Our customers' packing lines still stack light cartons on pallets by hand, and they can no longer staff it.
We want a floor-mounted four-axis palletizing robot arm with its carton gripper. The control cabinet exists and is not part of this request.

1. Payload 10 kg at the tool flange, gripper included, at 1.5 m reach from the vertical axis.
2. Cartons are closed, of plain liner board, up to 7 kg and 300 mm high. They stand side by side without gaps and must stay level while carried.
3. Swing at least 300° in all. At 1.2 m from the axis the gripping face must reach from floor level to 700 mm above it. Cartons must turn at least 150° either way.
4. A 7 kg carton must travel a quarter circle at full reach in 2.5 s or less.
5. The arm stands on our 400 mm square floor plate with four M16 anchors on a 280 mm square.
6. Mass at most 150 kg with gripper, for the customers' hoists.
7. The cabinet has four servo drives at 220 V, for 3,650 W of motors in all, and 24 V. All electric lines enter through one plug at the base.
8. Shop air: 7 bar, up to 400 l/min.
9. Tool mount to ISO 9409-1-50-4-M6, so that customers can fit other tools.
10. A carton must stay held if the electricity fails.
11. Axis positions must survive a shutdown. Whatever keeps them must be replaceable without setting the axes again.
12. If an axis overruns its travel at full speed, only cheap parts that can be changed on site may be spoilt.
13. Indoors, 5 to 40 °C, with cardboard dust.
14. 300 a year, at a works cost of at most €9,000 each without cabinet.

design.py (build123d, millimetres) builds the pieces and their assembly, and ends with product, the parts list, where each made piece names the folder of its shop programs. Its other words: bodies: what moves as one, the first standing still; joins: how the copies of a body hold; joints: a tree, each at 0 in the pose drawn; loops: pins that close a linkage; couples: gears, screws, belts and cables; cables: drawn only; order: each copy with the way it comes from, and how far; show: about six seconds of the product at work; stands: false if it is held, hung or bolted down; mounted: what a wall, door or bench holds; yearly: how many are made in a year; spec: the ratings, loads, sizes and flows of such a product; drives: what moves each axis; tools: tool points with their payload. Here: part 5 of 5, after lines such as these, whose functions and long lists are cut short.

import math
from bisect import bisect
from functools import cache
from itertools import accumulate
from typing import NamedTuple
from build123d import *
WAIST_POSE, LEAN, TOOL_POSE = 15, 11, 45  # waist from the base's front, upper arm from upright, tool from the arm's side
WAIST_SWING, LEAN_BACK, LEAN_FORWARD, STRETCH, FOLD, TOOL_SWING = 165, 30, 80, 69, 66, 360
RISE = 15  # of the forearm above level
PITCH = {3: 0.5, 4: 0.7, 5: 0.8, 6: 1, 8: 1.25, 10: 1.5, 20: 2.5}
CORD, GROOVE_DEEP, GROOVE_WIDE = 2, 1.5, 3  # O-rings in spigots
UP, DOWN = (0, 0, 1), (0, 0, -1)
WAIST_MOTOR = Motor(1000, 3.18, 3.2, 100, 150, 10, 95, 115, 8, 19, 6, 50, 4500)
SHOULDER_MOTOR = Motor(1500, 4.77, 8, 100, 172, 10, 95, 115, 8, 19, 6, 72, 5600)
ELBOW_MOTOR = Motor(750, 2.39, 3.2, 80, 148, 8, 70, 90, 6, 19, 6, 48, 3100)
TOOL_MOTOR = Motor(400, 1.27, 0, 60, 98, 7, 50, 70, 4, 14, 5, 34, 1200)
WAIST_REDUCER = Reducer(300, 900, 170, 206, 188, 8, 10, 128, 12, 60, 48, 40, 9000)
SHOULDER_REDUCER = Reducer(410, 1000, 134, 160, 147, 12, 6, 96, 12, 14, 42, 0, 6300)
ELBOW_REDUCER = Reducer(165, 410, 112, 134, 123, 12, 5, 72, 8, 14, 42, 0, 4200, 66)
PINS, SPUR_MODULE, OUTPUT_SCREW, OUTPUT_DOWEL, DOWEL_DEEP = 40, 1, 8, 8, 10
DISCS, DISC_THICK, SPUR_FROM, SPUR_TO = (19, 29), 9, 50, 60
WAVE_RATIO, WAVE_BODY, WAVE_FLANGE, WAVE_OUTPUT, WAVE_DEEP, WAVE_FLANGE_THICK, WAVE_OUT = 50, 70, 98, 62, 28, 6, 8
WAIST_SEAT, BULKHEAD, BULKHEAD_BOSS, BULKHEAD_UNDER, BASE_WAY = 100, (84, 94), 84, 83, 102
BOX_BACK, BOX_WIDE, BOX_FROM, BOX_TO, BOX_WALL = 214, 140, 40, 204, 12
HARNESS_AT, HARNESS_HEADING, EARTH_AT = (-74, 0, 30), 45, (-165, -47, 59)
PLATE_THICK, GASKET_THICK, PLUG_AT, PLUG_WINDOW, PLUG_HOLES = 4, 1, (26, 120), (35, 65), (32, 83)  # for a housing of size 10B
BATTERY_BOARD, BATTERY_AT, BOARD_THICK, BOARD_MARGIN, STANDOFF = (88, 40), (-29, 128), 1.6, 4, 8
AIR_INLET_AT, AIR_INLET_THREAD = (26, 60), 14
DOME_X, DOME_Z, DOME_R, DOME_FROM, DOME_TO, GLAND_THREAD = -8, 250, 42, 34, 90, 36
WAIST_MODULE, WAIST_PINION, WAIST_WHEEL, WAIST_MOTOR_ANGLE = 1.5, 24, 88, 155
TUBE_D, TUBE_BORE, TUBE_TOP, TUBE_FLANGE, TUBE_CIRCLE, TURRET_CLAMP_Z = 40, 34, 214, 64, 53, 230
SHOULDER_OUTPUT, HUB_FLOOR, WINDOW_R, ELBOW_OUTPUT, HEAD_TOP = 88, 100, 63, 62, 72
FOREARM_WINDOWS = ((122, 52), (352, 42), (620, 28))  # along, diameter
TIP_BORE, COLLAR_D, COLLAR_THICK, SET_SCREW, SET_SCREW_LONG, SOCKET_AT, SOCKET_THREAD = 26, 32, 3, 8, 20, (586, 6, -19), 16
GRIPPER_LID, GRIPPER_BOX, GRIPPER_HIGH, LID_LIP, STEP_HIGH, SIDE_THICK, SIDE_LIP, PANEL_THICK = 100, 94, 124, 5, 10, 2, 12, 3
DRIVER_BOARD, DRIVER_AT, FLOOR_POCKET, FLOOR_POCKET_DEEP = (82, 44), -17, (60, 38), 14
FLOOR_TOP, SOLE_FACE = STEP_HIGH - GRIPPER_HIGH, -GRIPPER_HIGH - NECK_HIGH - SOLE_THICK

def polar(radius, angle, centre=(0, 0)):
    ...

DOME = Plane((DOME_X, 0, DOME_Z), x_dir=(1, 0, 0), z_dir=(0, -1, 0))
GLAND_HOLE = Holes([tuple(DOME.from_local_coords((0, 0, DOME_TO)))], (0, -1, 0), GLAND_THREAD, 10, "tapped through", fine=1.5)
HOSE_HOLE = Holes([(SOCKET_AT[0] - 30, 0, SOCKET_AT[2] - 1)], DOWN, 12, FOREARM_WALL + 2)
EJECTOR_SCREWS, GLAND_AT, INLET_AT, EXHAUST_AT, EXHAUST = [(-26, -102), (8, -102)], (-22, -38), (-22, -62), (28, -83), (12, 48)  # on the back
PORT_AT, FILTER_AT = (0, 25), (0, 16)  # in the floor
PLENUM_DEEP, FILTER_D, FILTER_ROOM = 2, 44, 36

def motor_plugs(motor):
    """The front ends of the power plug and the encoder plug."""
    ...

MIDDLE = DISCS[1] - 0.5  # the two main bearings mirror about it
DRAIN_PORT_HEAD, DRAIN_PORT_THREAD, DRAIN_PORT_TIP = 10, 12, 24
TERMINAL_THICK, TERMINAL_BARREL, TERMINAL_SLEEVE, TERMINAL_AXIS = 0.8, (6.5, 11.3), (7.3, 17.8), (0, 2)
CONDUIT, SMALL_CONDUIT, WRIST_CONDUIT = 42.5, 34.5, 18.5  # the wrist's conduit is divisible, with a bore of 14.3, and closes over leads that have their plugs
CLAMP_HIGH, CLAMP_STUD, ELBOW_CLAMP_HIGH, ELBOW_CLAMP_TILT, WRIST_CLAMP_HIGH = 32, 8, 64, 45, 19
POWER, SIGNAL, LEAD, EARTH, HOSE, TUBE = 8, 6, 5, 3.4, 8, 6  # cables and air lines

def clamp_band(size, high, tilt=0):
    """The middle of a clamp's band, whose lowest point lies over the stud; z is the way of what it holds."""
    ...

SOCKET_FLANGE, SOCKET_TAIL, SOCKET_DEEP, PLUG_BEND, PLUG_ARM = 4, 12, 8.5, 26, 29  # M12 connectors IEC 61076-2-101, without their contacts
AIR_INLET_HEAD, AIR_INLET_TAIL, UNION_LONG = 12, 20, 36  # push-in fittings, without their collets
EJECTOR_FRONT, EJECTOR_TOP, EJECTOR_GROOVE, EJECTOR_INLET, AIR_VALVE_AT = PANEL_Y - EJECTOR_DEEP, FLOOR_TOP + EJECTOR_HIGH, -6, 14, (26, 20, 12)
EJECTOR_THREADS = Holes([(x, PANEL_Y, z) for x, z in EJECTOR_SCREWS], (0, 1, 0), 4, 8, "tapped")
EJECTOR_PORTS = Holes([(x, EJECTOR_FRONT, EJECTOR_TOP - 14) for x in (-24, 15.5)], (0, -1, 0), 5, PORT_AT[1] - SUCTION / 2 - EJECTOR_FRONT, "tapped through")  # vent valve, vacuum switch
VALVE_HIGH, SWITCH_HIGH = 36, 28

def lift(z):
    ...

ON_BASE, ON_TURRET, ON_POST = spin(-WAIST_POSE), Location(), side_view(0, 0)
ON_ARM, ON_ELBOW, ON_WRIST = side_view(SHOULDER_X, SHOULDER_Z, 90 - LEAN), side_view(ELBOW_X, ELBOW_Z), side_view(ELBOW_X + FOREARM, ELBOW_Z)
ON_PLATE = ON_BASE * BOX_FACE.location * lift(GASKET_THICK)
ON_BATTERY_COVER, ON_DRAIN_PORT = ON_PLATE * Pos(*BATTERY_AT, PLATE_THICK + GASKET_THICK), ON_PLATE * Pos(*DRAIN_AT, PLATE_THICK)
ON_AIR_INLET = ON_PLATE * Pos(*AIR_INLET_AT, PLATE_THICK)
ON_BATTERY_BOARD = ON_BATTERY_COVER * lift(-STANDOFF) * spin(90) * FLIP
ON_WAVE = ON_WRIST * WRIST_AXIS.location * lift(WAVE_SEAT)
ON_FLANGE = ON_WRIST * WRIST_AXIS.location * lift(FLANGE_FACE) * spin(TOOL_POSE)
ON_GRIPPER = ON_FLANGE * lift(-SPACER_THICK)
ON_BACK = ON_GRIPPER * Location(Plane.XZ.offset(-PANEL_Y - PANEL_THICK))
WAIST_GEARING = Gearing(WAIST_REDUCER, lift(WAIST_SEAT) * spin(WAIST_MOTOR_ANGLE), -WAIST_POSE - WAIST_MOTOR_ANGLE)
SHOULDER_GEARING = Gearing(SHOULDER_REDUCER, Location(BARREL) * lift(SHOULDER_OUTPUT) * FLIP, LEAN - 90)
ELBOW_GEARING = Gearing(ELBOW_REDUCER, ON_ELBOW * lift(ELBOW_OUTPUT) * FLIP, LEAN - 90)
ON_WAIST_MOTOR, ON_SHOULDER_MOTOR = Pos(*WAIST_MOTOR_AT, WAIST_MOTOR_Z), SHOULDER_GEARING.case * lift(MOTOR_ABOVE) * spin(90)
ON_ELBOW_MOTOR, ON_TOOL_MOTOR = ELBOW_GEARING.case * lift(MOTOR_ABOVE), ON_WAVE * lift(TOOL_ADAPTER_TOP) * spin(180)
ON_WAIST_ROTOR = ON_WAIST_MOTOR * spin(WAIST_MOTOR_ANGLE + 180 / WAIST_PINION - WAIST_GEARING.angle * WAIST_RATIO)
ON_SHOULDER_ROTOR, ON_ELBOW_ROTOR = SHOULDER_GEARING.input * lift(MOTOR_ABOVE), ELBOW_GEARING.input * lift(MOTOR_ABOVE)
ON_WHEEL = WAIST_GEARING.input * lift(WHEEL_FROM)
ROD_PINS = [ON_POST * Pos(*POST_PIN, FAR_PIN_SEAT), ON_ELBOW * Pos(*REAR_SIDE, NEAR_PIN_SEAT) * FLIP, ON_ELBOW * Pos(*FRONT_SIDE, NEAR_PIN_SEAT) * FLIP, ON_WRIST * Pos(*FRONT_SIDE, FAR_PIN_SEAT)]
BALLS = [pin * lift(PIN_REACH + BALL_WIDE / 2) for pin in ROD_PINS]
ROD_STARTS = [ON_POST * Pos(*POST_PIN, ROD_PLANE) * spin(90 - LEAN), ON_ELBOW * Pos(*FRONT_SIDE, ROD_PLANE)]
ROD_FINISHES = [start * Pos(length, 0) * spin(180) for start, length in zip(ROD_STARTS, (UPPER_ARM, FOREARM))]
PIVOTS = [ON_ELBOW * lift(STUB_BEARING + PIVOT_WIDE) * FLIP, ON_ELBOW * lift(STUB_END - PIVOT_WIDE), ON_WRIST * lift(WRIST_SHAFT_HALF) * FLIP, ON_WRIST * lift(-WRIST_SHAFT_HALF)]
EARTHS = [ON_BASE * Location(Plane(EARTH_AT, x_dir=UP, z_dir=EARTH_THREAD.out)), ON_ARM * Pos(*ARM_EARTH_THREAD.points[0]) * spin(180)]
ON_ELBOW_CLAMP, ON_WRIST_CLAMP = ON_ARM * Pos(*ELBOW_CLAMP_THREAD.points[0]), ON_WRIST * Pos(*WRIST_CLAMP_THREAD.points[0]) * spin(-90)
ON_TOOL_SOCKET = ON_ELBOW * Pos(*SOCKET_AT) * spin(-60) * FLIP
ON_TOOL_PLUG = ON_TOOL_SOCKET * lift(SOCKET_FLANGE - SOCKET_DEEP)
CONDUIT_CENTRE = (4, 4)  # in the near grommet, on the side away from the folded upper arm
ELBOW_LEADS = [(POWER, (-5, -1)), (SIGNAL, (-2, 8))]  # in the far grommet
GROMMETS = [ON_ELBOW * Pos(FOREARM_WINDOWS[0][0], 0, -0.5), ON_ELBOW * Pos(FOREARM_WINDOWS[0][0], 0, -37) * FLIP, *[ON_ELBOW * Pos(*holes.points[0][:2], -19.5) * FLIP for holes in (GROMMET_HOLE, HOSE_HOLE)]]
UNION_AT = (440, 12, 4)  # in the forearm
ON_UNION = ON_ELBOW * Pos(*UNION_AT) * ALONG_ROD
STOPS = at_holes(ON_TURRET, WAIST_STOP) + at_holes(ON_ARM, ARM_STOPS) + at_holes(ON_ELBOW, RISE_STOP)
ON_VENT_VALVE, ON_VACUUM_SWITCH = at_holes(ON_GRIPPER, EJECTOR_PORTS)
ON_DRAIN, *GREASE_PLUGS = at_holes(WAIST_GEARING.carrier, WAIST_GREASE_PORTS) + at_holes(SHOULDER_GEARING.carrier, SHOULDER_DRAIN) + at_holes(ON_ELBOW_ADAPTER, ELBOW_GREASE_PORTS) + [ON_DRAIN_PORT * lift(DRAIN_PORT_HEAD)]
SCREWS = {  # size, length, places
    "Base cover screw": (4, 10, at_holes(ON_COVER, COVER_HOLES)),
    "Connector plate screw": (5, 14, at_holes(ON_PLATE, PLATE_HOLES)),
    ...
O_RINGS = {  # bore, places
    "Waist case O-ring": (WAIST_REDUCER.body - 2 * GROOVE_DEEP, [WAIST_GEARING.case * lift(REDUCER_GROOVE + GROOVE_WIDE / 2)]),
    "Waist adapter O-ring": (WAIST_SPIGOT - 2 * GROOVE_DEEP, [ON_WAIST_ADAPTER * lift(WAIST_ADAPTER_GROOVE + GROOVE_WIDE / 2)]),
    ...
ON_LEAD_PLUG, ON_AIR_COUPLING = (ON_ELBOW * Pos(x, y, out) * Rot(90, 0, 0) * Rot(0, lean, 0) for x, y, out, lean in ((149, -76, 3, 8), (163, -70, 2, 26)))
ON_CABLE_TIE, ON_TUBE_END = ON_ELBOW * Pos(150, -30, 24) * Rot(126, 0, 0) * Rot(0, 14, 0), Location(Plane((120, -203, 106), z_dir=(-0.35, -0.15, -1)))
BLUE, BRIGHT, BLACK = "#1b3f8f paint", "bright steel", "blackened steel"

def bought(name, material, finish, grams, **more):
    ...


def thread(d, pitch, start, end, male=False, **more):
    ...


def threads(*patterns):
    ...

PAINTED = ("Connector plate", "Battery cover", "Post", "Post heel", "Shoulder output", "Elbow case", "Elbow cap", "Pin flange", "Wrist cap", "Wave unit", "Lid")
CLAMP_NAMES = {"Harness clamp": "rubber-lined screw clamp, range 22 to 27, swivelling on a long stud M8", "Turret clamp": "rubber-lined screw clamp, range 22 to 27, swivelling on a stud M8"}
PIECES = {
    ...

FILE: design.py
    "Cable tie": bought("cable tie 7.6 wide, cut off at its head", "PA6", "black plastic", 0.7),
    "Air inlet": bought("bulkhead push-in union M14 x 1 for 8 mm hose, 10 bar", "brass", "nickel", 32, threads=[thread(AIR_INLET_THREAD, 1, (0, 0, 0), (0, 0, -AIR_INLET_TAIL), True)]),
    "Air inlet nut": bought("lock nut M14 x 1 for a bulkhead union, 17 across flats", "brass", "nickel", 3.3, threads=[thread(AIR_INLET_THREAD, 1, (0, 0, 0), (0, 0, 4))]),
    "Hose union": bought("push-in reducing union, 8 to 6 mm hose, 10 bar", "PBT-GF30", "black plastic", 6),
    "Conduit gland": bought("conduit gland M36 x 1.5 for corrugated conduit 42.5", "PA6", "black plastic", 30, threads=[thread(GLAND_THREAD, 1.5, (0, 0, 0), (0, 0, -GLAND_HOLE.depth), True)]),
    **{name: bought(kind, "steel", "zinc steel", grams, threads=[thread(8, PITCH[8], (0, 0, 0), (0, 0, -CLAMP_STUD), True)]) for name, kind, grams in (
        *zip(CLAMP_NAMES, CLAMP_NAMES.values(), (60, 36)), ("Conduit clamp", "conduit clamp 42.5 on a stud M8", 48),
        ("Elbow clamp", "conduit clamp 34.5, swivelling on a long stud M8", 80), ("Wrist clamp", "conduit clamp 18.5 on a stud M8", 26))},
    **{f"{name} lining": bought(kind, "rubber", "black rubber", 3.5) for name, kind in CLAMP_NAMES.items()},
    "Ejector": bought("multi-stage vacuum ejector, three cartridges, 6 bar, 315 l/min of air, draws 90 l/min at 60 kPa, 75 kPa at most, with non-return flap, silencer, push-in inlet 6 mm and air valve 24 V 2 W, open at rest",
                      "PA6-GF30", "black plastic", 240, threads=threads(EJECTOR_THREADS, EJECTOR_PORTS)),
    "Vent valve": bought("solenoid vent valve 2/2, M5 with captive seal, 24 V 2 W, closed at rest", "brass", "#c8801e plastic", 40, threads=[thread(5, 0.8, (0, 0, 0), (0, 0, -5), True)]),
    "Vacuum switch": bought("vacuum switch M5 with captive seal, 24 V 10 mA, PNP, set to 60 kPa", "PA6", "black plastic", 8, threads=[thread(5, 0.8, (0, 0, 0), (0, 0, -5), True)]),
    "Cable gland": bought("nylon strain relief gland M12 x 1.5 for a 5 mm cable", "PA6", "black plastic", 4, threads=[thread(12, 1.5, (0, 0, 0), (0, 0, -8), True)]),
    "Gland nut": bought("nylon lock nut M12 x 1.5 for a gland", "PA6", "black plastic", 0.8, threads=[thread(12, 1.5, (0, 0, 0), (0, 0, 5))]),
    **{name: {"bought": f"ORING {size:g}x{CORD}"} for name, (size, places) in O_RINGS.items()},
    **{name: {"bought": f"ISO4762 M{size}x{length}", "finish": BLUE if name.removesuffix(" screw") in PAINTED else BRIGHT if name.startswith(("Gripper side", "Earth")) else BLACK} for name, (size, length, places) in SCREWS.items()}}


# ---------------------------------------------------------------- what moves as one
COUNTS = {**{name: len(entry[-1]) for name, entry in (SCREWS | O_RINGS).items()}, **{name: 2 for name in PIECES if name.endswith(("motor bearing", "main bearing", "reducer crank", "reducer disc"))},
          "Post dowel": 2, "Felt ring": 2, "Shim": 2, "Wrist cap": 2, "Gripper side": 2, "Tube liner": 2}


def copies(*names):
    """All copies of each name; (name, first, last) gives some of them."""
    spans = [(name, 1, COUNTS.get(name, 1)) if isinstance(name, str) else name for name in names]
    return [f"{span[0]}-{k}" for span in spans for k in range(span[1], span[-1] + 1)]


def motor_body(joint):
    return [name for part in ("housing", "stator", "bearing", "brake", "encoder") if (name := f"{joint} motor {part}") in PIECES]


def reducer_ring(joint):
    return [f"{joint} reducer {part}" for part in ("case", "seal", "main bearing")]


def pin_set(k):
    return [("Rod pin", k), ("Pin flange screw", 6 * k - 5, 6 * k), ("Pin washer", k), ("Ball screw, thread lock", k), (("Left", "Right")[k % 2] + " rod end ball", (k + 1) // 2)]


STOP_PINS = ["Waist stop pin", ("Stop pin", 1), ("Stop pin", 2), "Rise stop pin"]


def stop_set(k):
    return [STOP_PINS[k - 1], ("Buffer", k)]


def earth_set(k):
    return [(name, k) for name in ("Earth terminal", "Earth terminal sleeve", "Earth washer", "Earth screw")]


def shaft_screw(k):
    return [("Sealing washer", k), ("Pinion screw, thread lock", k)]


def rod_set(name, k):
    return [name, *[(f"{hand} {part}", k) for hand in ("Right", "Left") for part in ("rod end", "lock nut")]]


GEARED = {"Waist": (WAIST_GEARING, "base", PINS), "Shoulder": (SHOULDER_GEARING, "upper arm", -PINS), "Elbow": (ELBOW_GEARING, "upper arm", PINS)}  # the carrier's link, the cranks' turns
BODIES = {
    "base": copies("Base"),
    "turret": copies("Turret", *reducer_ring("Waist"), "Waist case O-ring", "Waist case screw", "Centre gear bearing", "Wave spring washer", "Turret clamp", "Turret clamp lining", ("Large lip seal", 1, 2), "Waist adapter", "Waist adapter O-ring", "Waist adapter screw", *motor_body("Waist"), "Waist motor screw",
                     "Waist motor hood", "Hood screw", "Rod post", "Post dowel", "Post screw", "Post heel screw", *pin_set(1), "Conduit gland", "Shoulder adapter", ("Small lip seal", 1), "Grease pipe", *reducer_ring("Shoulder"),
                     "Shoulder O-ring", "Shoulder case screw", *motor_body("Shoulder"), "Shoulder motor screw", "Shoulder lid", "Lid screw", *stop_set(1), ("Grease nipple", 1, 2)),
    "upper arm": copies("Upper arm", "Shoulder reducer carrier", "Shoulder output screw", ("Output dowel", 2, 3), ("Grease plug", 2), "Conduit clamp", "Elbow clamp", *stop_set(2), *stop_set(3), *earth_set(2),
                        "Elbow reducer carrier", "Elbow stub", "Elbow output screw", ("Pivot bearing cone", 1, 2), "Cone spacer", "Stub washer", "Stub screw, thread lock"),
    "bracket": copies("Elbow bracket", "Stub felt ring", ("Pivot bearing cup", 1, 2), "Bearing sleeve", "Elbow cap", "Elbow cap screw", *pin_set(2), *pin_set(3)),
    "forearm": copies("Forearm", *reducer_ring("Elbow"), "Elbow O-ring", "Elbow case screw", "Elbow adapter", "Elbow adapter screw", ("Small lip seal", 2), ("Grease plug", 3, 4), *motor_body("Elbow"), "Elbow motor screw",
                      "Large grommet", "Lead grommet", "Small grommet", "Hose grommet", "Hose union", "Tool socket", "Tool plug", "User lead plug", "Air coupling", "Cable tie", *stop_set(4), "Wrist shaft", "Shaft set screw, thread lock", ("Pivot bearing cone", 3, 4)),
    "wrist": copies("Wrist", "Wrist clamp", ("Pivot bearing cup", 3, 4), "Felt ring", "Shim", "Wrist cap", "Wrist cap screw", *pin_set(4), "Tool adapter", ("Small lip seal", 3), "Strain wave housing", "Wave unit O-ring", "Wave unit screw", *motor_body("Tool"), "Tool motor screw"),
    "tool": copies("Strain wave output", "Tool flange", "Flange O-ring", "Flange screw", "Tool dowel", "Tool spacer", "Gripper lid", "Gripper screw", "Gripper side", "Gripper side screw, thread lock", "Gripper window", "Gripper back", "Gripper floor", "Foam pad", "Filter disc",
                   ("Standoff", 5, 8), "Gripper board", ("Board screw", 5, 8), "Ejector", "Ejector O-ring", "Ejector screw", "Vent valve", "Vacuum switch", "Cable gland", "Gland nut"),
    "rear rod": copies(*rod_set("Rear rod", 1)),
    "top rod": copies(*rod_set("Top rod", 2)),
    "waist wheel": copies("Waist reducer centre gear", "Waist wheel", "Wheel screw, thread lock"),
    "waist rotor": copies("Waist motor rotor", ("Motor key", 1), "Waist pinion", *shaft_screw(1)),
    "shoulder rotor": copies("Shoulder motor rotor", ("Motor key", 2), ("Input pinion", 1), *shaft_screw(2)),
    "elbow rotor": copies("Elbow motor rotor", ("Motor key", 3), ("Input pinion", 2), *shaft_screw(3)),
    "tool rotor": copies("Tool motor rotor", "Tool motor key", "Wave generator", ("Sealing washer", 4), "Generator screw, thread lock"),
    **{f"{joint.lower()} {part} {k}": [f"{joint} reducer {part}-{k}"] for joint in GEARED for part in ("crank", "disc") for k in (1, 2)}}


def spot(frame, *point):
    return [round(v, 4) for v in (frame * Pos(*point or (0, 0, 0))).position]


def way(frame, *vector):
    return [round(v, 6) for v in (frame * Pos(*vector or UP)).position - frame.position]


def hinge(name, on, frame, **more):
    """A hinge about the frame's z, which moves the body of its own name unless another is given."""
    return {"name": name, "type": "hinge", "on": on, "moves": name, "at": spot(frame), "axis": way(frame), **more}


# Shoulder and elbow share one more limit: the controller holds the forearm between RISE above level and 80 degrees below, and its buffer meets the bracket's lug OVERRUN higher.
# So the shoulder leans right back only with the elbow folded, and the elbow stretches right out only with the shoulder forward.
JOINTS = [
    hinge("waist", "base", lift(WAIST_SEAT), moves="turret", range=[-WAIST_SWING - WAIST_POSE, WAIST_SWING - WAIST_POSE]),
    hinge("shoulder", "turret", SHOULDER_GEARING.case, moves="upper arm", range=[-LEAN_BACK - LEAN, LEAN_FORWARD - LEAN]),
    hinge("elbow", "upper arm", ELBOW_GEARING.case, moves="forearm", range=[-STRETCH, FOLD], after={"shoulder": STRETCH - RISE}),
    hinge("bracket", "upper arm", PIVOTS[0]), hinge("wrist", "forearm", ON_WRIST),
    hinge("rear rod", "turret", BALLS[0]), hinge("top rod", "bracket", BALLS[2]),  # ball joints like the rods' other ends, which swing in one plane
    hinge("tool", "wrist", ON_WAVE, range=[-TOOL_SWING, TOOL_SWING]),  # the flange's range; while this gripper's lead is plugged in, the controller holds it to half a turn each way
    hinge("waist wheel", "turret", ON_WHEEL), hinge("waist rotor", "turret", ON_WAIST_MOTOR), hinge("shoulder rotor", "turret", ON_SHOULDER_MOTOR), hinge("elbow rotor", "forearm", ON_ELBOW_MOTOR), hinge("tool rotor", "wrist", ON_TOOL_MOTOR),
    *[hinge(f"{joint.lower()} crank {k + 1}", link, gearing.cranks[k] * lift(MIDDLE)) for joint, (gearing, link, turns) in GEARED.items() for k in (0, 1)],
    *[hinge(f"{joint.lower()} disc {k + 1}", f"{joint.lower()} crank 1", gearing.cranks[0] * Pos((1, -1)[k] * gearing.unit.throw, 0, DISCS[k] + DISC_THICK / 2)) for joint, (gearing, link, turns) in GEARED.items() for k in (0, 1)]]
LOOPS = [{"between": ["rear rod", "bracket"], "type": "ball", "at": spot(BALLS[1]), "axis": way(BALLS[1])}, {"between": ["top rod", "wrist"], "type": "ball", "at": spot(BALLS[3]), "axis": way(BALLS[3])}]
COUPLES = [
    {"follows": "waist wheel", "drive": "waist", "ratio": -WAIST_REDUCER.ratio, "between": ["Waist reducer centre gear-1", "Waist reducer crank-1"], "unit": True},
    {"follows": "waist rotor", "drive": "waist wheel", "ratio": -WAIST_WHEEL / WAIST_PINION, "between": ["Waist pinion-1", "Waist wheel-1"]},
    {"follows": "shoulder rotor", "drive": "shoulder", "ratio": SHOULDER_REDUCER.ratio, "between": ["Input pinion-1", "Shoulder reducer crank-1"], "planet": True},
    {"follows": "elbow rotor", "drive": "elbow", "ratio": -ELBOW_REDUCER.ratio, "between": ["Input pinion-2", "Elbow reducer crank-1"], "planet": True},
    {"follows": "tool rotor", "drive": "tool", "ratio": -WAVE_RATIO, "between": ["Wave generator-1", "Strain wave output-1"], "unit": True},
    *[{"follows": f"{joint.lower()} crank {k}", "drive": joint.lower(), "ratio": turns, "between": [f"{joint} reducer crank-{k}", f"{joint} reducer {'carrier' if joint == 'Shoulder' else 'case'}-1"], "unit": True} for joint, (gearing, link, turns) in GEARED.items() for k in (1, 2)],
    *[{"follows": f"{joint.lower()} disc {k}", "drive": f"{joint.lower()} crank 1", "ratio": -1, "between": [f"{joint} reducer disc-{k}", f"{joint} reducer crank-1"], "unit": True} for joint in GEARED for k in (1, 2)]]
JOINS = [*[[grommet, "Forearm-1", "snap"] for grommet in copies("Large grommet", "Lead grommet", "Small grommet", "Hose grommet")], ["Stub felt ring-1", "Elbow bracket-1", "glue"], ["Filter disc-1", "Gripper floor-1", "glue"],
         ["Foam pad-1", "Gripper floor-1", "glue"], *[["Gripper back-1", side, "glue"] for side in copies("Gripper side")], *[[liner, "Cable tube-1", "press"] for liner in copies("Tube liner")],
         *[[pin, seat, "press"] for pin, seat in zip(copies(*STOP_PINS), copies("Turret", "Upper arm", "Upper arm", "Forearm"))], ["Buffer-1", "Waist stop pin-1", "snap"], ["Buffer-4", "Rise stop pin-1", "snap"],
         ["Post dowel-1", "Turret-1", "press"], ["Post dowel-2", "Turret-1", "press"], ["Tool dowel-1", "Tool spacer-1", "press"],  # m6 in H7 is only a driving fit; blind holes shut the dowels in
         *[[f"Output dowel-{k}", f"{joint} reducer carrier-1", "press"] for k, joint in enumerate(GEARED, 1)],
         *[[f"Pivot bearing cone-{k}", "Wrist shaft-1", "press"] for k in (3, 4)], *[[ring, "Wrist-1", "glue"] for ring in copies("Felt ring")],
         *[[seal, seat, "press"] for seal, seat in zip(copies(("Large lip seal", 1, 2), ("Small lip seal", 1, 3)), copies("Turret", "Waist adapter", "Shoulder adapter", "Elbow adapter", "Tool adapter"))]]  # the rubber's oversize is not drawn
DRIVES = [{"joint": joint.lower(), "by": [f"{joint} motor stator-1", f"{joint} motor rotor-1"], "rated": rated, "peak": peak, "speed": speed, "brake": joint != "Tool"} for joint, rated, peak, speed in (
    ("Waist", WAIST_REDUCER.rated, WAIST_REDUCER.peak, 148), ("Shoulder", SHOULDER_REDUCER.rated, SHOULDER_REDUCER.peak, 148), ("Elbow", ELBOW_REDUCER.rated, ELBOW_REDUCER.peak, 148), ("Tool", 25, 55, 360))]


# ---------------------------------------------------------------- cables
def run(link, frame, *points):
    """Stations of a cable on one link; three more numbers in a point are its heading."""
    return [(link, Vector(spot(frame, *p[:3])), Vector(way(frame, *p[3:])).normalized() if p[3:] else None) for p in points]


def headed(stations):
    """Gives each station that has no heading the one between its neighbours."""
    return [(link, at, heading or ((at - stations[k - 1][1]).normalized() + (stations[k + 1][1] - at).normalized()).normalized()) for k, (link, at, heading) in enumerate(stations)]


def beside(stations, across, sideways, side=Vector(0, 1, 0)):
    """The way of one cable in a bundle: so far toward the side given for its first station."""
    moved = []
    for link, at, heading in stations:
        side = (side - heading * side.dot(heading)).normalized()
        moved.append((link, at + side * across + side.cross(heading) * sideways, heading))
    return moved


def cable(diameter, *runs, finish="black rubber"):
    stations = headed([station for stations in runs for station in stations])
    return {"d": diameter, "finish": finish, "through": [[link, [round(v, 2) for v in at], [round(v, 3) for v in heading]] for link, at, heading in stations]}


def into_motor(link, frame, motor, plug):
    return run(link, frame, (*motor_plugs(motor)[plug], *UP))


def in_trunk(line):
    """The way of one line from the main connector to the turret's clamp."""
    return beside(TRUNK[::-1], *polar(*LAY[line]))[::-1]


def up_arm(line):
    """The way of one line from the main connector through both conduits into the forearm."""
    return in_trunk(line) + beside(ARM_WAY, *polar(*LAY[line]))[1:]


def in_band(link, frame, *band):
    """A station in the middle of a clamp's band."""
    return run(link, frame * clamp_band(*band).location, (0, 0, 0, *UP))


LAY = {"waist power": (8.6, -28), "waist encoder": (9.6, -72), "shoulder power": (8.6, 28), "shoulder encoder": (9.6, 72), "elbow power": (8.6, 117), "elbow encoder": (3.4, 180),  # radius and angle in the harness
       "tool power": (9.6, -162), "tool encoder": (9.6, 162), "tool lead": (3.8, -72), "user lead": (3.8, 72), "earth": (3.4, 0), "hose": (8.6, -117)}
# Between the base's clamp and the turret's the harness lies in a free loop 550 long, which the waist twists by 300 degrees a metre; the cables are torsion cables for 360
TRUNK = headed(run("base", ON_BASE, (12 - BOX_BACK - GASKET_THICK, -PLUG_AT[0], PLUG_AT[1], 1, 0, 0), (-162, -19, 92, 0.7, 0.05, -0.8), (-122, -20, 50), *[(*polar(along, HARNESS_HEADING, HARNESS_AT), HARNESS_AT[2], *polar(1, HARNESS_HEADING), 0) for along in (-7, 7)], (-38, 62, 28),
                   (24, 104, 28, 1, 0, 0), (96, 46, 28, 0, -1, 0), (48, 0, 28, -1, 0, 0), (0, 0, 76, *UP), (0, 0, WAIST_SEAT, *UP)) + run("turret", ON_TURRET, (0, 0, TUBE_TOP, *UP), (0, 0, TURRET_CLAMP_Z + 6, *UP)))
LOWER_LOOP = headed(run("turret", DOME.location, (0, 0, DOME_TO + 9, *UP), (0, 0, DOME_TO + 28, *UP)) + run("turret", ON_TURRET, (5, -176, 238), (57, -242, 230), (111, -239, 252)) + run("upper arm", ON_ARM, (-50, 2, 160), (26, 0, HUB_FLOOR + CLAMP_HIGH, 1, 0, -0.03), (70, 0, 127), (136, 0, 90), (190, 0, 72, 1, 0, 0)))
UPPER_LOOP = headed(run("upper arm", ON_ARM, (440, -4, 66, 1, 0, 0)) + in_band("upper arm", ON_ELBOW_CLAMP, SMALL_CONDUIT, ELBOW_CLAMP_HIGH, ELBOW_CLAMP_TILT) + run("upper arm", ON_ARM, (508, -10, 133), (538, -42, 164))
                    + run("forearm", ON_ELBOW, (72, -20, 152), (122, 2, 92)) + run("forearm", GROMMETS[0], (*CONDUIT_CENTRE, 14, *DOWN), (*CONDUIT_CENTRE, 0, *DOWN)))
ARM_WAY = TRUNK[-1:] + run("turret", DOME.location, (7, 8, 9, 0, 1, 1), (4, 16, DOME_FROM + 2, 0, -0.15, 1), (0, 0, DOME_TO - GLAND_HOLE.depth, *UP)) + LOWER_LOOP + UPPER_LOOP
WRIST_LOOP = headed(run("forearm", GROMMETS[2], (0, 0, -2, *UP), (0, 0, 8, *UP)) + run("forearm", ON_ELBOW, (632, 30, -56), (660, 68, -52)) + run("wrist", ON_WRIST, (2, 86, -38), (46, 62, -26))
                    + in_band("wrist", ON_WRIST_CLAMP, WRIST_CONDUIT, WRIST_CLAMP_HIGH) + run("wrist", ON_WRIST_CLAMP, (8, 0, WRIST_CLAMP_HIGH, 1, 0, 0)))

# The gripper's lead and its air tube hang side by side in one loop
TOOL_LOOP = headed(run("forearm", ON_ELBOW, (604, -52, -56, -0.1, -1, -0.35)) + run("wrist", ON_WRIST, (-133, -122, -87), (-160, -189, -124), (-140, -240, -133), (-84, -254, -110)) + run("tool", ON_BACK, (GLAND_AT[0], -51, -66, *UP)))
TOOL_LEAD, TOOL_TUBE = (beside(TOOL_LOOP, side * (LEAD + TUBE) / 4, 0, Vector(-1, 2, 0)) for side in (-1, 1))


def down_forearm(out):
    return run("forearm", ON_ELBOW, (148, -14, out / 3 - 22, 1, -0.3, 0), (250, -27, out), (FOREARM_WINDOWS[1][0], -27, out, 1, 0, 0), (480, -20, out))


def over_wrist(offset, plug):
    """The tool motor's leads, side by side in the wrist's conduit; under its clamp they turn up into their plugs."""
    x, y, z = motor_plugs(TOOL_MOTOR)[plug]
    conduit, rising = beside(WRIST_LOOP, offset, 0, Vector(1, 0, 0)), run("wrist", ON_TOOL_MOTOR, (x + 2, y, 27, *UP), (x, y, z, *UP))
    across = rising[0][1] - conduit[-1][1]
    bottom = ("wrist", conduit[-1][1] + across / 2 + Vector(DOWN) * across.length / 2, across.normalized())
    return run("forearm", ON_ELBOW, (SOCKET_AT[0] + 6, -10, offset + 5)) + conduit + [bottom] + rising


BOARD_PLUGS, PLUG_HIGH = {"valve": (-24, 14), "supply": (1.25, 14), "switch": (15.5, 14), "air": (26, 14)}, 7  # on the gripper's board
BATTERY_PLUG = (0, 12)


def gripper_plug(name, heading):
    return BOARD_PLUGS[name][0], DRIVER_AT + BOARD_PLUGS[name][1], FLOOR_TOP + STANDOFF + BOARD_THICK + PLUG_HIGH, *heading


# Electrics. The cabinet is not drawn; every line ends at the main connector.
# Rail 220 V, three phases from four servo drives (110 V mains through a 4 kVA transformer), each with an earth core:
#   waist 1 kW, 5 A rated, 15 A at most; shoulder 1.5 kW, 7.5 A, 16 A; elbow 750 W, 4 A, 7 A: power cables 8 mm, 4 x 1.5 mm2 and 2 x 0.5 mm2 for the brake
#   tool 400 W, 2.6 A, 3.2 A: power cable 6 mm, 4 x 0.75 mm2
#   The drives limit each current so that the reducer's peak torque holds. The cabinet has the breaker.
# Earth from the cabinet to the connector's housing, by wires of 2.5 mm2 to the earth screws of the base and the upper arm, and by each motor's earth core to its link
# Rail 24 V, 4 A from the cabinet's supply: three brakes of 0.8 A, each on its drive's brake output; user lead 1 A;
#   gripper 0.2 A, its two switching inputs and its vacuum switch's output by the tool cable, 5 x 0.34 mm2, which plugs in on the forearm
# Rail 5 V, 0.15 A from each drive: its encoder, by a screened cable 6 mm with the RS-485 pair
# Rail 3.6 V from the cell on the battery board: the four encoders' turn counters, 0.2 mA, by a lead that joins their cables behind the connector
#   A capacitor of 1 F on that board, charged through 100 ohms, feeds them while the cell is changed with the supply locked off: ten minutes take 0.12 V
# Air, 7 bar and 315 l/min from the shop's receiver to the inlet in the connector plate: a hose 8 x 5.7 in the harness and a tube 6 x 4 from the forearm leave 6 bar at the ejector
# Gripper board: one MOSFET each for the ejector's air valve and the vent valve, with fuse and freewheel diodes. The vacuum switch tells the controller that a carton is held, and stops the arm when the grip weakens.
# The stop buttons on pendant and fence open two channels of a safety relay with a delay (IEC 60204-1, stop category 1): the drives brake along the path, at the 4 m/s2 that the gripper bears and
#   within 1 s, the brakes close at rest, and after 1.2 s the relay takes the power from drives and brakes. Air and the gripper's 24 V stay on. If the mains fail, the drives run the same ramp
#   on the arm's own energy, with the 24 V rail buffered for 2 s. Should the waist's brake close at speed, it gives 387 N m, under the reducer's peak, and tips the carton with 17 N m at most against the pad's 20.
CABLES = [
    cable(POWER, in_trunk("waist power"), into_motor("turret", ON_WAIST_MOTOR, WAIST_MOTOR, 0)),
    cable(SIGNAL, in_trunk("waist encoder"), run("turret", ON_TURRET, (-18, 24, 288), (-21, 45, 328)), into_motor("turret", ON_WAIST_MOTOR, WAIST_MOTOR, 1)),
    cable(POWER, in_trunk("shoulder power"), run("turret", ON_TURRET, (10, 36, 278), (40, 60, 282), (84, 74, 288), (110, 98, 312)), into_motor("turret", ON_SHOULDER_MOTOR, SHOULDER_MOTOR, 0)),
    cable(SIGNAL, in_trunk("shoulder encoder"), run("turret", ON_TURRET, (15, 24, 268), (40, 48, 270), (76, 70, 278), (92, 104, 312)), into_motor("turret", ON_SHOULDER_MOTOR, SHOULDER_MOTOR, 1)),
    *[cable(diameter, up_arm(line), run("forearm", GROMMETS[1], (*at, -10, *UP), (*at, 6, *UP)), into_motor("forearm", ON_ELBOW_MOTOR, ELBOW_MOTOR, plug)) for plug, (line, (diameter, at)) in enumerate(zip(("elbow power", "elbow encoder"), ELBOW_LEADS))],
    cable(SIGNAL, up_arm("tool power"), down_forearm(-7), over_wrist(-SIGNAL / 2 - 0.2, 0)),
    cable(SIGNAL, up_arm("tool encoder"), down_forearm(0), over_wrist(SIGNAL / 2 + 0.2, 1)),
    cable(LEAD, up_arm("tool lead"), down_forearm(7), run("forearm", ON_ELBOW, (SOCKET_AT[0] - 22, -2, 9, 1, 0.3, 0)), run("forearm", ON_TOOL_SOCKET, (0, 0, -SOCKET_TAIL, *UP))),
    cable(LEAD, run("forearm", ON_TOOL_PLUG, (PLUG_ARM, 0, PLUG_BEND, 1, 0, 0)), TOOL_LEAD, run("tool", ON_BACK, (*GLAND_AT, -22, *UP), (*GLAND_AT, 10, *UP)), run("tool", ON_GRIPPER, (-6, 2, -54), gripper_plug("supply", DOWN))),
    cable(HOSE, run("base", ON_AIR_INLET, (0, 0, -AIR_INLET_TAIL, *DOWN)), up_arm("hose")[2:], run("forearm", ON_ELBOW, (158, 2, -24, 1, 0.25, 0), (250, 26, 0), (FOREARM_WINDOWS[1][0], 26, 0, 1, 0, 0)), run("forearm", ON_UNION, (0, 0, 0, *UP)), finish="blue plastic"),
    cable(TUBE, run("forearm", ON_UNION, (0, 0, UNION_LONG, *UP)), run("forearm", ON_ELBOW, (HOSE_HOLE.points[0][0] - 22, 2, 8, 1, -0.1, 0)), run("forearm", GROMMETS[3], (0, 0, -7, *UP), (0, 0, 5, *UP)), run("forearm", ON_ELBOW, (580, -18, -52)), TOOL_TUBE,
          run("tool", ON_BACK, (*INLET_AT, PANEL_THICK - EJECTOR_INLET, *UP)), finish="black plastic"),
    cable(LEAD, up_arm("user lead")[:-2], run("forearm", ON_ELBOW, (128, -4, 62)), run("forearm", ON_CABLE_TIE, (-TUBE / 2, 0, 0, *UP)), run("forearm", ON_LEAD_PLUG, (0, 0, 0, *UP))),
    # An air tube for other tools; its lower end hangs free for the shop's supply
    cable(TUBE, run("turret", ON_TUBE_END, (0, 0, 18, *DOWN), (0, 0, 0, *DOWN)), run("turret", ON_TURRET, (140, -195, 165), (143, -186, 220)), run("upper arm", ON_ARM, (-50, -28, 142), (40, -32, 116), (92, -26, 98), (190, -24, 60), (420, -22, 66), (458, -22, 84), (480, -15, 116), (502, -32, 136)),
          run("forearm", ON_ELBOW, (72, -62, 96), (122, -26, 78)), run("forearm", ON_CABLE_TIE, (LEAD / 2, 0, 0, *UP)), run("forearm", ON_AIR_COUPLING, (0, 0, 0, *UP), (0, 0, 10, *UP)), finish="black plastic"),
    cable(TUBE + 3, run("turret", ON_TUBE_END, (0, 0, 0, *UP), (0, 0, 10, *UP)), finish="grey steel"),  # the ferrule on that tube's free end, drawn with it
    cable(CONDUIT, LOWER_LOOP, finish="black plastic"), cable(SMALL_CONDUIT, UPPER_LOOP, finish="black plastic"), cable(WRIST_CONDUIT, WRIST_LOOP, finish="black plastic"),  # corrugated conduits, drawn smooth
    cable(3, run("base", ON_BATTERY_BOARD, (*BATTERY_PLUG, BOARD_THICK + PLUG_HIGH - 3, *UP)), run("base", ON_PLATE, (-34, 116, -42), (-34, 88, -50), (-14, 100, -52), (-8, 150, -48), (PLUG_AT[0] - 10, PLUG_AT[1] + 24, -12, *UP))),  # slack lets the battery cover come off
    cable(3, run("tool", ON_GRIPPER, gripper_plug("air", UP), (AIR_VALVE_AT[0], -3, -62, *UP), (*AIR_VALVE_AT[:2], EJECTOR_TOP + AIR_VALVE_AT[2], 0, 1, 0))),
    *[cable(3, run("tool", ON_GRIPPER, gripper_plug(name, UP)), run("tool", ON_GRIPPER, (BOARD_PLUGS[name][0], -13, -87, 0, -1, 0), (BOARD_PLUGS[name][0], EJECTOR_FRONT - high - 10.5, -76.5, *UP)), run("tool", place, (0, 0, high, *DOWN)))
      for name, place, high in (("valve", ON_VENT_VALVE, VALVE_HIGH), ("switch", ON_VACUUM_SWITCH, SWITCH_HIGH))],
    cable(EARTH, run("base", EARTHS[0], (TERMINAL_BARREL[1], *TERMINAL_AXIS, 1, 0, 0), (TERMINAL_SLEEVE[1] + 8, *TERMINAL_AXIS, 1, 0, 0)), run("base", ON_PLATE, (PLUG_AT[0] + 12, PLUG_AT[1] - 20, -12, *UP)), finish="green plastic"),
    cable(EARTH, up_arm("earth")[:-len(UPPER_LOOP)], run("upper arm", EARTHS[1], (TERMINAL_SLEEVE[1] + 8, *TERMINAL_AXIS, -1, 0, 0), (TERMINAL_BARREL[1], *TERMINAL_AXIS, -1, 0, 0)), finish="green plastic"),
    # The waist's used grease drains by this hose to the port in the connector plate
    cable(8, run("base", ON_DRAIN, (0, 0, 17, *UP)), run("base", ON_BASE, (-30, 43, 54, -1, 0, 0), (-90, 36, 62), (-146, 27, 60, -1, 0, 0)), run("base", ON_DRAIN_PORT, (0, 0, -DRAIN_PORT_TIP, *UP)), finish="clear")]


# ---------------------------------------------------------------- order of assembly
NEAR, FAR = (0, -1, 0), (0, 1, 0)


def put(source, *names, travel=200):
    return {"put": copies(*names), "from": list(source), "travel": travel}


def fasten(name, first=1, last=None, travel=None):
    size, length, places = SCREWS[name]
    return put(way(places[first - 1]), (name, first, last or len(places)), travel=travel or length + 90)


def group(name, *steps):
    return {"group": name, "steps": list(steps)}


def join(name, source):
    return {"put": [f"@{name}"], "from": list(source), "travel": 400}


def stretch(*names):
    return {"put": copies(*names), "in_place": "opened"}  # O-rings stay whole: they are stretched or bent into their grooves


def whole_reducer(joint):
    return {"put": copies(*[name for name in PIECES if name.startswith(f"{joint} reducer")])}


def motor_group(joint, rotor, key, *pinion):
    return group(f"{joint.lower()} motor", {"put": copies(*motor_body(joint), f"{joint} motor rotor")}, put(way(rotor, 1, 0, 0), key), *[put(way(rotor, *DOWN), name) for name in pinion])


def pin_steps(k):
    pin, screws, washer, screw = pin_set(k)[:4]
    return [put(way(ROD_PINS[k - 1], *DOWN), pin), fasten(*screws), put(way(ROD_PINS[k - 1]), washer), fasten(*screw, k)]


def rod_group(name, k):
    ends = [(hand, way(end, -1, 0, 0)) for hand, end in (("Right", ROD_STARTS[k - 1]), ("Left", ROD_FINISHES[k - 1]))]
    return group(name.lower(), {"put": copies(name)}, *[step for hand, out in ends for step in (put(out, (f"{hand} lock nut", k)), put(out, (f"{hand} rod end", k), (f"{hand} rod end ball", k)))])


def stop_steps(k):
    pin, buffer = stop_set(k)
    return [group(f"stop {k}", {"put": copies(pin)}, put(way(STOPS[k - 1], *(DOWN if pin[0] == "Stop pin" else UP)), buffer)), join(f"stop {k}", way(STOPS[k - 1]))]


def earth_steps(k):
    terminal, sleeve, washer, screw = earth_set(k)
    path = [[v * size for v in way(EARTHS[k - 1], *heading)] for heading, size in ((UP, 3), ((-1, 0, 0), 12 * (k - 1) + 1), (UP, 150))]
    return [{"put": copies(terminal, sleeve), "path": path}, put(way(EARTHS[k - 1]), washer), fasten(*screw, k)]


def pivot(source, k):
    return put(source, ("Pivot bearing cup", k), ("Pivot bearing cone", k))


BEHIND, BESIDE = way(ON_PLATE), way(ON_GRIPPER, 1, 0, 0)
# The harness is pulled in before the base's cover, the hood, the lid and the connector plate go on; cables have no step here
ORDER = [
    group("waist reducer", whole_reducer("Waist"), stretch("Waist case O-ring"), stretch("Tube O-ring"), put(DOWN, "Cable tube"), fasten("Tube screw"), put(DOWN, ("Tube liner", 1), ("Output dowel", 1), ("Grease plug", 1), "Drain fitting"),
          put(UP, "Waist wheel"), fasten("Wheel screw, thread lock")),
    group("turret", {"put": copies("Turret")}, put(DOWN, ("Large lip seal", 1)), *stop_steps(1), put(DOWN, "Wave spring washer"), put(DOWN, "Centre gear bearing"), join("waist reducer", DOWN), fasten("Waist case screw")),
    {"put": copies("Base")}, join("turret", UP), fasten("Waist output screw"), put(DOWN, "Harness clamp", "Harness clamp lining"), put(DOWN, "Base cover"), fasten("Base cover screw"), put(UP, ("Grease nipple", 1)),
    put(UP, ("Tube liner", 2), travel=40), put((-1, 0, 0), "Turret clamp", "Turret clamp lining"),
    group("waist adapter", {"put": copies("Waist adapter")}, stretch("Waist adapter O-ring"), put(UP, ("Large lip seal", 2))), join("waist adapter", UP), fasten("Waist adapter screw"),
    motor_group("Waist", ON_WAIST_ROTOR, ("Motor key", 1), "Waist pinion", *shaft_screw(1)), join("waist motor", UP), fasten("Waist motor screw"),
    put(UP, "Waist motor hood"), fasten("Hood screw"), put(NEAR, "Conduit gland"), put(UP, "Post dowel"), put(UP, "Rod post"), fasten("Post screw"), fasten("Post heel screw"),
    group("shoulder adapter", {"put": copies("Shoulder adapter")}, put(FAR, ("Small lip seal", 1))), join("shoulder adapter", NEAR),
    group("shoulder reducer", whole_reducer("Shoulder"), stretch("Shoulder O-ring"), put(NEAR, ("Output dowel", 2), ("Grease plug", 2))), join("shoulder reducer", NEAR), fasten("Shoulder case screw"),
    motor_group("Shoulder", ON_SHOULDER_ROTOR, ("Motor key", 2), ("Input pinion", 1), *shaft_screw(2)), join("shoulder motor", FAR), fasten("Shoulder motor screw"),
    put(FAR, "Grease pipe", travel=250), put(FAR, "Shoulder lid"), fasten("Lid screw"), put(FAR, ("Grease nipple", 2)),
    group("upper arm", {"put": copies("Upper arm")}, *stop_steps(2), *stop_steps(3), *earth_steps(2), put(NEAR, "Elbow clamp")), join("upper arm", NEAR), fasten("Shoulder output screw"), put(NEAR, "Conduit clamp"),
    group("elbow reducer", whole_reducer("Elbow"), stretch(("Elbow O-ring", 1)), put(NEAR, ("Output dowel", 3))),
    group("elbow adapter", {"put": copies("Elbow adapter")}, stretch(("Elbow O-ring", 2)), put(FAR, ("Small lip seal", 2)), put(FAR, ("Grease plug", 3, 4))),
    motor_group("Elbow", ON_ELBOW_ROTOR, ("Motor key", 3), ("Input pinion", 2), *shaft_screw(3)),
    group("forearm", {"put": copies("Forearm")}, *stop_steps(4), put(NEAR, "Large grommet"), put(FAR, "Lead grommet", "Small grommet", "Hose grommet", "Tool socket"),
          {"put": copies("Hose union"), "path": [[FOREARM_WINDOWS[1][0] - UNION_AT[0] - UNION_LONG / 2, 0, -UNION_AT[1]], [0, -100, 0]]},
          join("elbow reducer", NEAR), fasten("Elbow case screw"), join("elbow adapter", FAR), fasten("Elbow adapter screw"), join("elbow motor", FAR), fasten("Elbow motor screw")),
    join("forearm", FAR), put(NEAR, "Elbow stub"), fasten("Elbow output screw"),
    group("bracket", {"put": copies("Elbow bracket")}, put(FAR, "Stub felt ring")), join("bracket", NEAR),
    pivot(NEAR, 1), put(NEAR, "Cone spacer"), put(NEAR, "Bearing sleeve"), pivot(NEAR, 2), put(NEAR, "Stub washer"), fasten("Stub screw, thread lock"), put(NEAR, "Elbow cap"), fasten("Elbow cap screw"),
    group("tool adapter", {"put": copies("Tool adapter")}, put(UP, ("Small lip seal", 3))),
    group("strain wave", {"put": copies("Strain wave housing", "Strain wave output", "Wave generator")}, stretch("Wave unit O-ring")), motor_group("Tool", ON_TOOL_MOTOR, "Tool motor key"),
    group("tool flange", {"put": copies("Tool flange")}, put(UP, "Flange O-ring")),
    group("wrist", {"put": copies("Wrist")}, put(NEAR, "Wrist clamp", travel=30), put(FAR, ("Felt ring", 1), travel=30), put(NEAR, ("Felt ring", 2), travel=30), join("tool adapter", DOWN), join("strain wave", DOWN), fasten("Wave unit screw"), join("tool motor", UP), fasten("Tool motor screw"),
          put(DOWN, ("Sealing washer", 4)), fasten("Generator screw, thread lock"), join("tool flange", DOWN), fasten("Flange screw")),
    join("wrist", (1, 0, 0)), put(NEAR, "Wrist shaft"), put(DOWN, "Shaft set screw, thread lock"),
    *[step for k, side in ((1, NEAR), (2, FAR)) for step in (pivot(side, k + 2), put(side, ("Shim", k)), put(side, ("Wrist cap", k)), fasten("Wrist cap screw", 4 * k - 3, 4 * k))],
    rod_group("Rear rod", 1), join("rear rod", (-1, 0, 0)), *pin_steps(1), *pin_steps(2), rod_group("Top rod", 2), join("top rod", UP), *pin_steps(3), *pin_steps(4),
    group("connector plate", {"put": copies("Connector plate")}, put(BEHIND, "Main connector"), fasten("Connector screw"), put(BEHIND, "Drain port"), put(way(ON_PLATE, *DOWN), "Drain port nut"), put(BEHIND, ("Grease plug", 5)),
          put(BEHIND, "Air inlet"), put(way(ON_PLATE, *DOWN), "Air inlet nut")),
    group("battery cover", {"put": copies("Battery cover")}, put(way(ON_PLATE, *DOWN), ("Standoff", 1, 4)), put(way(ON_PLATE, *DOWN), "Battery board"), fasten("Board screw", 1, 4)), *earth_steps(1),
    put(BEHIND, "Connector gasket"), join("connector plate", BEHIND), fasten("Connector plate screw"), put(BEHIND, "Battery gasket"), join("battery cover", BEHIND), fasten("Battery cover screw"),
    put(way(ON_LEAD_PLUG), "User lead plug"), put(way(ON_AIR_COUPLING), "Air coupling"), put(NEAR, "Cable tie"),
    group("spacer", {"put": copies("Tool spacer")}, put(UP, "Tool dowel")), join("spacer", DOWN), put(DOWN, "Gripper lid"), fasten("Gripper screw"),
    group("ejector", {"put": copies("Ejector")}, stretch("Ejector O-ring"), put(way(ON_BACK), "Vent valve", "Vacuum switch")),
    group("gripper back", {"put": copies("Gripper back")}, join("ejector", way(ON_BACK)), fasten("Ejector screw"), put(way(ON_BACK, *DOWN), "Cable gland"), put(way(ON_BACK), "Gland nut")),
    # The plugs are put on through the open front, before the window slides in
    group("gripper box", {"put": copies("Gripper floor")}, put(DOWN, "Foam pad"), put(DOWN, "Filter disc"), put(UP, ("Standoff", 5, 8)), put(UP, "Gripper board"), fasten("Board screw", 5, 8),
          put(BESIDE, ("Gripper side", 1)), fasten("Gripper side screw, thread lock", 5, 6), put([-v for v in BESIDE], ("Gripper side", 2)), fasten("Gripper side screw, thread lock", 7, 8), join("gripper back", UP), put(UP, "Gripper window")),
    join("gripper box", DOWN), fasten("Gripper side screw, thread lock", 1, 2), fasten("Gripper side screw, thread lock", 3, 4), put(FAR, "Tool plug")]

product = {
    "name": "Four-axis palletizing robot arm", "yearly": 300, "pieces": PIECES, "bodies": BODIES, "joins": JOINS, "joints": JOINTS, "loops": LOOPS, "couples": COUPLES, "drives": DRIVES,
    "tools": [{"on": "Tool flange-1", "at": spot(ON_FLANGE), "payload_kg": 10}], "cables": CABLES, "order": ORDER,
    "show": [{"move": {"shoulder": 42, "elbow": -8}, "seconds": 1.2}, {"move": {"shoulder": 0, "elbow": 0}, "seconds": 1},
             {"move": {"waist": 90, "tool": -90}, "seconds": 1.4}, {"move": {"shoulder": 28, "elbow": 22, "tool": -180}, "seconds": 1},
             {"move": {"shoulder": -14, "elbow": 8, "waist": 30, "tool": -60}, "seconds": 1}, {"move": {"waist": -70, "shoulder": 0, "elbow": 0, "tool": 70}, "seconds": 1}, {"move": {"waist": 0, "tool": 0}, "seconds": 0.8}],
    "stands": False, "mounted": copies("Base"),
    "spec": {"grams": 132000,  # estimated: 130 kg for the arm and 2 kg for the gripper
             "volts": 220, "watts": 3650, "mates": [["Tool flange-1", "PCD 50"], ["Base-1", "holes 280"]],
             "flows": [{"of": "air", "bar": 0.6, "in": spot(ON_GRIPPER, *PORT_AT, SOLE_FACE + 4 * PLENUM_DEEP), "out": spot(ON_BACK, *EXHAUST_AT, 2 * PANEL_THICK), "bore": 8}]}}
